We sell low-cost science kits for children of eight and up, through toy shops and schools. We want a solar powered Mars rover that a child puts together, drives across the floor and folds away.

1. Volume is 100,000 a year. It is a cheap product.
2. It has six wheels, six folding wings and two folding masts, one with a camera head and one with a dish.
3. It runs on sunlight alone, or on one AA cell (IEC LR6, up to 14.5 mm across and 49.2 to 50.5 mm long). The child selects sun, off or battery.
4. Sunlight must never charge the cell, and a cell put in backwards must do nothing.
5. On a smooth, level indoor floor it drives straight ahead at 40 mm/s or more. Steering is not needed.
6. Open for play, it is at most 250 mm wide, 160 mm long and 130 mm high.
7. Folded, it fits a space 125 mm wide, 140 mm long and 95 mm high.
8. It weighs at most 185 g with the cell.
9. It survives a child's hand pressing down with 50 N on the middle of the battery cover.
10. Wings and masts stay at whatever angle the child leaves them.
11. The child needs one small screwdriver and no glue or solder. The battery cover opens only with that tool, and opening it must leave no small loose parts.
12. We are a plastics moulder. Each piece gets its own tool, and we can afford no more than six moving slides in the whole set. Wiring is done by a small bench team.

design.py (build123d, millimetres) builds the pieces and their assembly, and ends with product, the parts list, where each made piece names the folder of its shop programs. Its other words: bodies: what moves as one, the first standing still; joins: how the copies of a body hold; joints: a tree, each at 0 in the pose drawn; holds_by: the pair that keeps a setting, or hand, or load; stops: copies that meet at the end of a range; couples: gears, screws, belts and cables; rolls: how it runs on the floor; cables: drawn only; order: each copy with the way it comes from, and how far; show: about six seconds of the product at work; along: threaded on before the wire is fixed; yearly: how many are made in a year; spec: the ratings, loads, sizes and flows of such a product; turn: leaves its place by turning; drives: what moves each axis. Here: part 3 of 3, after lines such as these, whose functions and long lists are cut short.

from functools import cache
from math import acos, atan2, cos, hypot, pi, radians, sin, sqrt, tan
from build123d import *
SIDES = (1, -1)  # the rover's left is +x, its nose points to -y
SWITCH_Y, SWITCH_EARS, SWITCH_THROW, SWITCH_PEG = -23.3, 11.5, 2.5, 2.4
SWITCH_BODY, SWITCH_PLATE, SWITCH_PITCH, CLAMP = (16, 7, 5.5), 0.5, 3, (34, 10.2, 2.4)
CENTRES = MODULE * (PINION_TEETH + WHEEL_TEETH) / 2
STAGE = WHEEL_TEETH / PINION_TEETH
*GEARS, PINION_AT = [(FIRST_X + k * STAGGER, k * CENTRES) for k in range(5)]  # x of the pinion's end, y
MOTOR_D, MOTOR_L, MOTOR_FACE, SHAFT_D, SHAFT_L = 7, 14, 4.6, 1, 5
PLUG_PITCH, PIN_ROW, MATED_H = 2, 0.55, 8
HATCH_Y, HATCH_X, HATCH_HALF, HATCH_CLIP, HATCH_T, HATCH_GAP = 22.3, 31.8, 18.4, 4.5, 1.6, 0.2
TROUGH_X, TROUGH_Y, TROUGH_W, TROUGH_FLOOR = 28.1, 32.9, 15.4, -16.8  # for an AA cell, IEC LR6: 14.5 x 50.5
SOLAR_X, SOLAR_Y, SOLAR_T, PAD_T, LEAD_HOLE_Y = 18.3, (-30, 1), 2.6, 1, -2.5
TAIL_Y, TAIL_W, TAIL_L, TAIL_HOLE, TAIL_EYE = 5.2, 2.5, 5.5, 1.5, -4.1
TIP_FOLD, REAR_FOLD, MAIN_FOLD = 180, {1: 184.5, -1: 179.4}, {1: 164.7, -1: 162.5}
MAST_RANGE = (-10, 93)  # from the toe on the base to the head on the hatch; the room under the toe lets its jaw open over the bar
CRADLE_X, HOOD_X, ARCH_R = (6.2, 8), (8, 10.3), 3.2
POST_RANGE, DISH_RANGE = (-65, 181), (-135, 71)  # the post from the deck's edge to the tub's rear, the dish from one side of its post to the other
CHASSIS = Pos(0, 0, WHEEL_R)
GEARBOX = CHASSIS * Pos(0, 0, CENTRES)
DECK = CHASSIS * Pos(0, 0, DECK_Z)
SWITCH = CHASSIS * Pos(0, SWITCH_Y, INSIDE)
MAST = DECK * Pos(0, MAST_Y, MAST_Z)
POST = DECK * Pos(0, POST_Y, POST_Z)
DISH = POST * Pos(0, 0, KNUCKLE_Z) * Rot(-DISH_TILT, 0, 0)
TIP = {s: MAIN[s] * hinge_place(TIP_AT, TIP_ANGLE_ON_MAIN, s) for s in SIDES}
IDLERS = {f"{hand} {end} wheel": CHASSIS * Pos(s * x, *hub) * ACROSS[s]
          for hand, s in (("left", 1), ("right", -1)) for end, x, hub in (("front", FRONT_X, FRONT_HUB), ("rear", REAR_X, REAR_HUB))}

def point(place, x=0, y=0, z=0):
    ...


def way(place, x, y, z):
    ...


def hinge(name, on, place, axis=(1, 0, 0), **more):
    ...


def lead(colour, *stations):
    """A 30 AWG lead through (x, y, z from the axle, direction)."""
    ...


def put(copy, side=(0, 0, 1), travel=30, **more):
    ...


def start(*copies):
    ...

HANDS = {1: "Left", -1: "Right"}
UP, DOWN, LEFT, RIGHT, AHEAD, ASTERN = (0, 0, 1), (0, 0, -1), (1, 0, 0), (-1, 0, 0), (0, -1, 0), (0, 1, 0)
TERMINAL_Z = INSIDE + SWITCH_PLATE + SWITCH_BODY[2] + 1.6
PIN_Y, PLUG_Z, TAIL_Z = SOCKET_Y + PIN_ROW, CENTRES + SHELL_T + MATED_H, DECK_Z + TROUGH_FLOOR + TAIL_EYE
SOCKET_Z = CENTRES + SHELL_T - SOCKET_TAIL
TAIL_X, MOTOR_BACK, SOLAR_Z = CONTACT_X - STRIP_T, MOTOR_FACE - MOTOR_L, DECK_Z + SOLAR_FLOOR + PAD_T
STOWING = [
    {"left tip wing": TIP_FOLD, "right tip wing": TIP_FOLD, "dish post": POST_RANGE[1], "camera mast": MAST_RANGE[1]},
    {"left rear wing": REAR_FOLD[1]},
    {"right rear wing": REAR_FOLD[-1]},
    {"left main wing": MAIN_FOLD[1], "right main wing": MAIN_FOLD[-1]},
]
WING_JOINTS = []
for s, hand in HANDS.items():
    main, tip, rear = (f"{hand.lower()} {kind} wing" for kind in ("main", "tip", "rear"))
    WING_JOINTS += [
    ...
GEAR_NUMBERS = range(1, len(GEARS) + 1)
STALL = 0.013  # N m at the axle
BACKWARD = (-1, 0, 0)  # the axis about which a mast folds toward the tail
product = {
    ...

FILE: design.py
    "joins": [
        # Round pegs press into hexagonal holes, whose six lines of contact give like crush ribs.
        ["Deck-1", "Tub-1", "press"], ["Long shell-1", "Tub-1", "press"], ["Short shell-1", "Tub-1", "press"], ["Short shell-1", "Long shell-1", "snap"],
        ["Switch clamp-1", "Tub-1", "press"], ["Socket-1", "Long shell-1", "press"], ["Plug-1", "Socket-1", "press"],  # the plug has a friction lock
        ["Pinion-1", "Motor shaft-1", "press"], ["Motor pad-1", "Long shell-1", "glue"],
        *([f"Drive wheel-{k}", "Axle-1", "press"] for k in (1, 2)),
        *([f"{hand} arm-1", f"{hand} block-1", "snap"] for hand in HANDS.values()),
        *([f"Cell pad-{k}", other, "glue"] for k in (1, 2) for other in ("Deck-1", "Solar cell-1")),
        *([copy, "Deck-1", "press"] for copy in ("Nose box-1", "Mast base-1", "Antenna sleeve-1", "Disc instrument-1")),
        *([f"Battery contact-{k}", "Deck-1", "snap"] for k in (1, 2)),
        *([f"Idler wheel-{k}", f"{hand} arm-1", "snap"] for k, hand in enumerate(("Left", "Left", "Right", "Right"), 1)),
        *([*joint["holds_by"], "snap"] for joint in WING_JOINTS),
        ["Camera mast-1", "Mast base-1", "snap"], ["Dish post-1", "Deck-1", "snap"], ["Dish-1", "Dish post-1", "snap"],
        ["Antenna rod-1", "Antenna sleeve-1", "snap"], ["Feed frame-1", "Dish-1", "press"], ["Hatch screw-1", "Hatch-1", "snap"],
    ],
    "joints": [
        hinge("axle", "frame", CHASSIS),
        *(hinge(f"gear {k}", "frame", GEARBOX * Pos(x, y, 0)) for k, (x, y) in enumerate(GEARS, 1)),
        hinge("rotor", "frame", GEARBOX * Pos(MOTOR_FACE, PINION_AT[1], 0)),
        *(hinge(name, "frame", Pos(place.position)) for name, place in IDLERS.items()),
        # Wings, masts and dish hold by the friction of sprung jaws, a sprung fork and a sprung tongue.
        *WING_JOINTS,
        hinge("camera mast", "frame", MAST, BACKWARD, range=list(MAST_RANGE), holds_by=["Camera mast-1", "Mast base-1"]),
        hinge("dish post", "frame", POST, BACKWARD, range=list(POST_RANGE), holds_by=["Dish post-1", "Deck-1"]),
        hinge("dish", "dish post", DISH, BACKWARD, range=list(DISH_RANGE), holds_by=["Dish-1", "Dish post-1"]),
        {"name": "switch", "type": "slide", "on": "frame", "moves": "switch", "at": point(SWITCH, z=2), "axis": LEFT, "range": [-SWITCH_THROW, SWITCH_THROW], "holds_by": ["Switch slider-1", "Switch-1"]},
    ],
    "stops": [
        *({"joint": joint["name"], "at": 0, "between": joint["holds_by"]} for joint in WING_JOINTS),
        *({"joint": "camera mast", "at": at, "between": ["Camera mast-1", other]} for at, other in zip(MAST_RANGE, ("Mast base-1", "Hatch-1"))),
        *({"joint": f"{hand.lower()} main wing", "at": MAIN_FOLD[s], "between": [f"{hand} tip wing-1", f"{hand} rear wing-1"]} for s, hand in HANDS.items()),
        *({"joint": "switch", "at": s * SWITCH_THROW, "between": ["Switch slider-1", "Switch-1"]} for s in SIDES),
    ],
    "couples": [
        {"follows": "gear 1", "drive": "axle", "ratio": -STAGE, "between": ["Compound gear-1", "Output gear-1"]},
        *({"follows": f"gear {k}", "drive": f"gear {k - 1}", "ratio": -STAGE, "between": [f"Compound gear-{k}", f"Compound gear-{k - 1}"]} for k in GEAR_NUMBERS[1:]),
        {"follows": "rotor", "drive": f"gear {len(GEARS)}", "ratio": -STAGE, "between": ["Pinion-1", f"Compound gear-{len(GEARS)}"]},
    ],
    # 1.2 mN m an ampere and 19 ohms: 0.03 mN m at 30 mA and 0.09 at stall, through 243 to 1 at 59%.
    # 7500 rpm is 31 at the wheels, 48 mm a second; rolling on a smooth floor asks 1.7 mN m, 15 mA of the sun's 35.
    "drives": [{"joint": "axle", "by": ["Motor-1", "Motor shaft-1"], "rated": 0.0043, "peak": STALL, "speed": 185, "brake": False}],
    # Both drive wheels are fast on one axle, so the rover only runs straight ahead.
    "rolls": {"along": AHEAD, "driven_by": "axle", "wheels": [["axle", "Drive wheel-1", "Drive wheel-2"], *([name, f"Idler wheel-{k}"] for k, name in enumerate(IDLERS, 1))]},
    # Sun rail: solar cell, 2 V 35 mA, by plug way 1 to the switch's right terminal.
    # Battery rail: AA cell, 1.5 V, 80 mA at stall, by plug way 3 to the switch's left terminal.
    # The switch's middle terminal feeds the motor; its middle position is the stop, and it never joins the two rails.
    # Return: the motor by plug way 2 to the cell's minus contact, which also takes the solar cell's minus lead.
    # The deck's three leads reach the plug with the deck 40 mm off. Switch, socket and motor are one harness, which passes no closed hole;
    # the switch's three leads are 85 mm long or more, so that the closed gearbox lies beside the tub while the switch goes in.
    "cables": [
        lead("red", (-1.5, LEAD_HOLE_Y, SOLAR_Z, DOWN), (-8, 3, 28, (-1, 1, 0)), (-18, -1, 28, AHEAD), (-9, -8, 28, (1, -0.5, 0)), (-4.5, -18, 30.5, AHEAD), (-4, -23.5, 26.5, DOWN), (-3, -18.5, 22.6, ASTERN),
             (-PLUG_PITCH, PIN_Y, PLUG_Z, DOWN)),
        lead("black", (1.5, LEAD_HOLE_Y, SOLAR_Z, DOWN), (7, 5, 27, (0.3, 1, -0.3)), (10, 19, 20.4, (0.4, 1, -0.2)), (20, TROUGH_Y - TAIL_Y, TAIL_Z, LEFT), (TAIL_X, TROUGH_Y - TAIL_Y, TAIL_Z, LEFT)),
        lead("red", (-TAIL_X, TROUGH_Y - TAIL_Y, TAIL_Z, LEFT), (-17, 24, 19.4, (1, -1, 0.1)), (-10, 15, 23, (0.3, -1, 0.2)), (3, 8, 23.5, LEFT), (15, 1, 25.5, AHEAD), (8, -6.5, 24.5, RIGHT), (PLUG_PITCH, PIN_Y, PLUG_Z, DOWN)),
        lead("black", (TAIL_X, TROUGH_Y + TAIL_Y, TAIL_Z, RIGHT), (10, 37, 19, RIGHT), (0, 27, 19.6, AHEAD), (0, 19, 20.6, (0, -1, 0.3)), (0, 10, 26, (0, -1, 0.1)), (0, -4, 26.5, AHEAD), (2.5, -19, 30.5, AHEAD),
             (2, -24, 26.5, DOWN), (0.5, -18.5, 22.6, ASTERN), (0, PIN_Y, PLUG_Z, DOWN)),
        *(lead("red", (s * PLUG_PITCH, PIN_Y, SOCKET_Z, DOWN), (s * 2.4, -15.7, 1.3, AHEAD), (s * 5.4, -18.5, 3.6, (s, 0, 0.6)), (s * 12, -18.8, 5, (s, 0, 0.1)), (s * 18.5, -20, 12, UP), (s * 18.5, -21, 25, UP),
               (s * 18.5, -24.5, 28.5, AHEAD), (s * 18.5, -28, 25, DOWN), (s * 18.5, -28, 11, DOWN), (s * 13.5, -28.4, 6.6, (-s, 0, 0)), (s * 7, -28, TERMINAL_Z, (-s, 0.1, 0)),
               (s * SWITCH_PITCH, SWITCH_Y - 0.2, TERMINAL_Z, ASTERN)) for s in SIDES),
        lead("red", (MOTOR_BACK, PINION_AT[1] - 0.5, CENTRES, RIGHT), (-13, PINION_AT[1] - 0.5, CENTRES, RIGHT), (-16.4, 33, 13, (0, -0.5, 1)), (-14.6, 25, 18.4, (0.6, -1, 0.1)), (-8, 16, 19, (0.2, -1, 0)),
             (-8, 2, 19.4, AHEAD), (-5, -10, 19.4, AHEAD), (-5, -19, 19.2, AHEAD), (-3, -26.4, 19, (0.3, -1, -0.1)), (-1.2, -29.5, 15, DOWN), (0, -29.4, 10.2, DOWN), (0, -26.4, TERMINAL_Z, ASTERN),
             (0, SWITCH_Y - 0.2, TERMINAL_Z, ASTERN)),
        lead("black", (MOTOR_BACK, PINION_AT[1] + 0.5, CENTRES, RIGHT), (-14.5, PINION_AT[1] + 0.5, CENTRES, RIGHT), (-19, 31.5, 7, AHEAD), (-13.3, 20, 5.5, AHEAD), (-13.3, 10, 5.5, AHEAD), (-13.8, -3, 5.5, AHEAD),
             (-9, -9.8, 2.4, (1, -0.3, -0.2)), (-4, -10.4, 1, LEFT), (-0.8, -11.9, 1.7, (0.5, -0.6, 0.5)), (0, PIN_Y, SOCKET_Z, UP)),
    ],
    "order": [
        # The factory wires the harness, closes the gearbox on it, and fits and wires the deck's cell, contacts and plug; the user solders nothing.
        {"group": "motor", "steps": [start("Motor-1", "Motor shaft-1"), put("Pinion-1", LEFT, 8)]},
        *({"group": f"gear {k}", "steps": [start(f"Gear pin-{k}"), put(f"Compound gear-{k}", LEFT, 20)]} for k in GEAR_NUMBERS),
        {"group": "train", "steps": [start("@gear 1"), *(put(f"@gear {k}", ASTERN, 15) for k in GEAR_NUMBERS[1:]), put("@motor", ASTERN, 15)]},
        {"group": "lid", "steps": [start("Long shell-1"), put("Motor pad-1", DOWN, 15)]},
        {"group": "gearbox", "steps": [start("Short shell-1"), put("@train", UP, 20), put("@lid", UP, 20), put("Socket-1", DOWN, 20)]},
        {"group": "deck", "steps": [start("Deck-1"), put(["Battery contact-1", "Battery contact-2"]), put(["Cell pad-1", "Cell pad-2"], UP, 10), put("Solar cell-1", UP, 10), put("Nose box-1", DOWN, 15)]},
        {"group": "axle", "steps": [start("Axle-1"), put("Output gear-1", RIGHT, 45), put("Axle sleeve-1", LEFT, 35), put("Axle sleeve-2", RIGHT, 35)]},
        start("Tub-1"),
        put(["Switch-1", "Switch slider-1"]),
        put("Switch clamp-1"),
        put("@axle", UP, 40),
        put("@gearbox", UP, 35),
        put(["Left block-1", "Right block-1"]),
        *(put(f"Drive wheel-{k}", (s, 0, 0), 15) for k, s in enumerate(SIDES, 1)),
        *(step for k, (s, hand) in enumerate(HANDS.items()) for step in (
            {"group": f"{hand} arm", "steps": [start(f"{hand} arm-1"), put([f"Idler wheel-{2 * k + 1}", f"Idler wheel-{2 * k + 2}"], (-s, 0, 0), 15)]},
            put(f"@{hand} arm", (s, 0, 0)))),
        put("Plug-1", UP, 20),
        put("@deck", UP, 30),
        {"group": "mast", "steps": [start("Mast base-1"), put("Camera mast-1", ASTERN, 12)]},
        put("@mast", UP, 15),
        {"group": "dish", "steps": [start("Dish-1"), put("Feed frame-1", way(DISH, 0, 0, 1), 10)]},
        put("Dish post-1", (1, 0, 1), 15, turn={"at": point(POST, -HOOD_X[0]), "axis": AHEAD, "angle": 16}),
        put("@dish", way(DISH, 0, 0, 1), 15),
        put(["Antenna sleeve-1", "Disc instrument-1"], UP, 15),
        put("Antenna rod-1", UP, 25),
        *(put([f"{hand} {kind} wing-1" for hand in HANDS.values()], UP, 12) for kind in ("main", "rear")),
        # A tip wing snaps in on edge, and is then turned out until its heels bear.
        *(put(f"{hand} tip wing-1", UP, 12, turn={"at": point(TIP[s]), "axis": way(TIP[s], 0, -s, 0), "angle": 90}) for s, hand in HANDS.items()),
        put("AA cell-1", UP, 20),
        {"put": ["Hatch-1"], "turn": {"at": point(DECK, HATCH_X, HATCH_Y), "axis": ASTERN, "angle": 45}, "from": UP, "travel": 10},
        put("Hatch screw-1", UP, 12),
    ],
    "show": [
        *({"move": step, "seconds": 0.5} for step in STOWING),
        *({"move": dict.fromkeys(step, 0), "seconds": 0.5} for step in STOWING[::-1]),
        {"move": {"switch": -SWITCH_THROW}, "seconds": 0.3},
        {"move": {"axle": 555, "dish": -60}, "seconds": 3, "steady": True},
    ],
    # Loads: the motor at stall, and a child's hand on the hatch.
    "spec": {"size": [225, 140, 119], "grams": 165, "volts": 1.5, "loads": [{"joint": "axle", "newton_metres": STALL}, {"on": "Hatch-1", "newtons": 50, "way": DOWN}]},
}
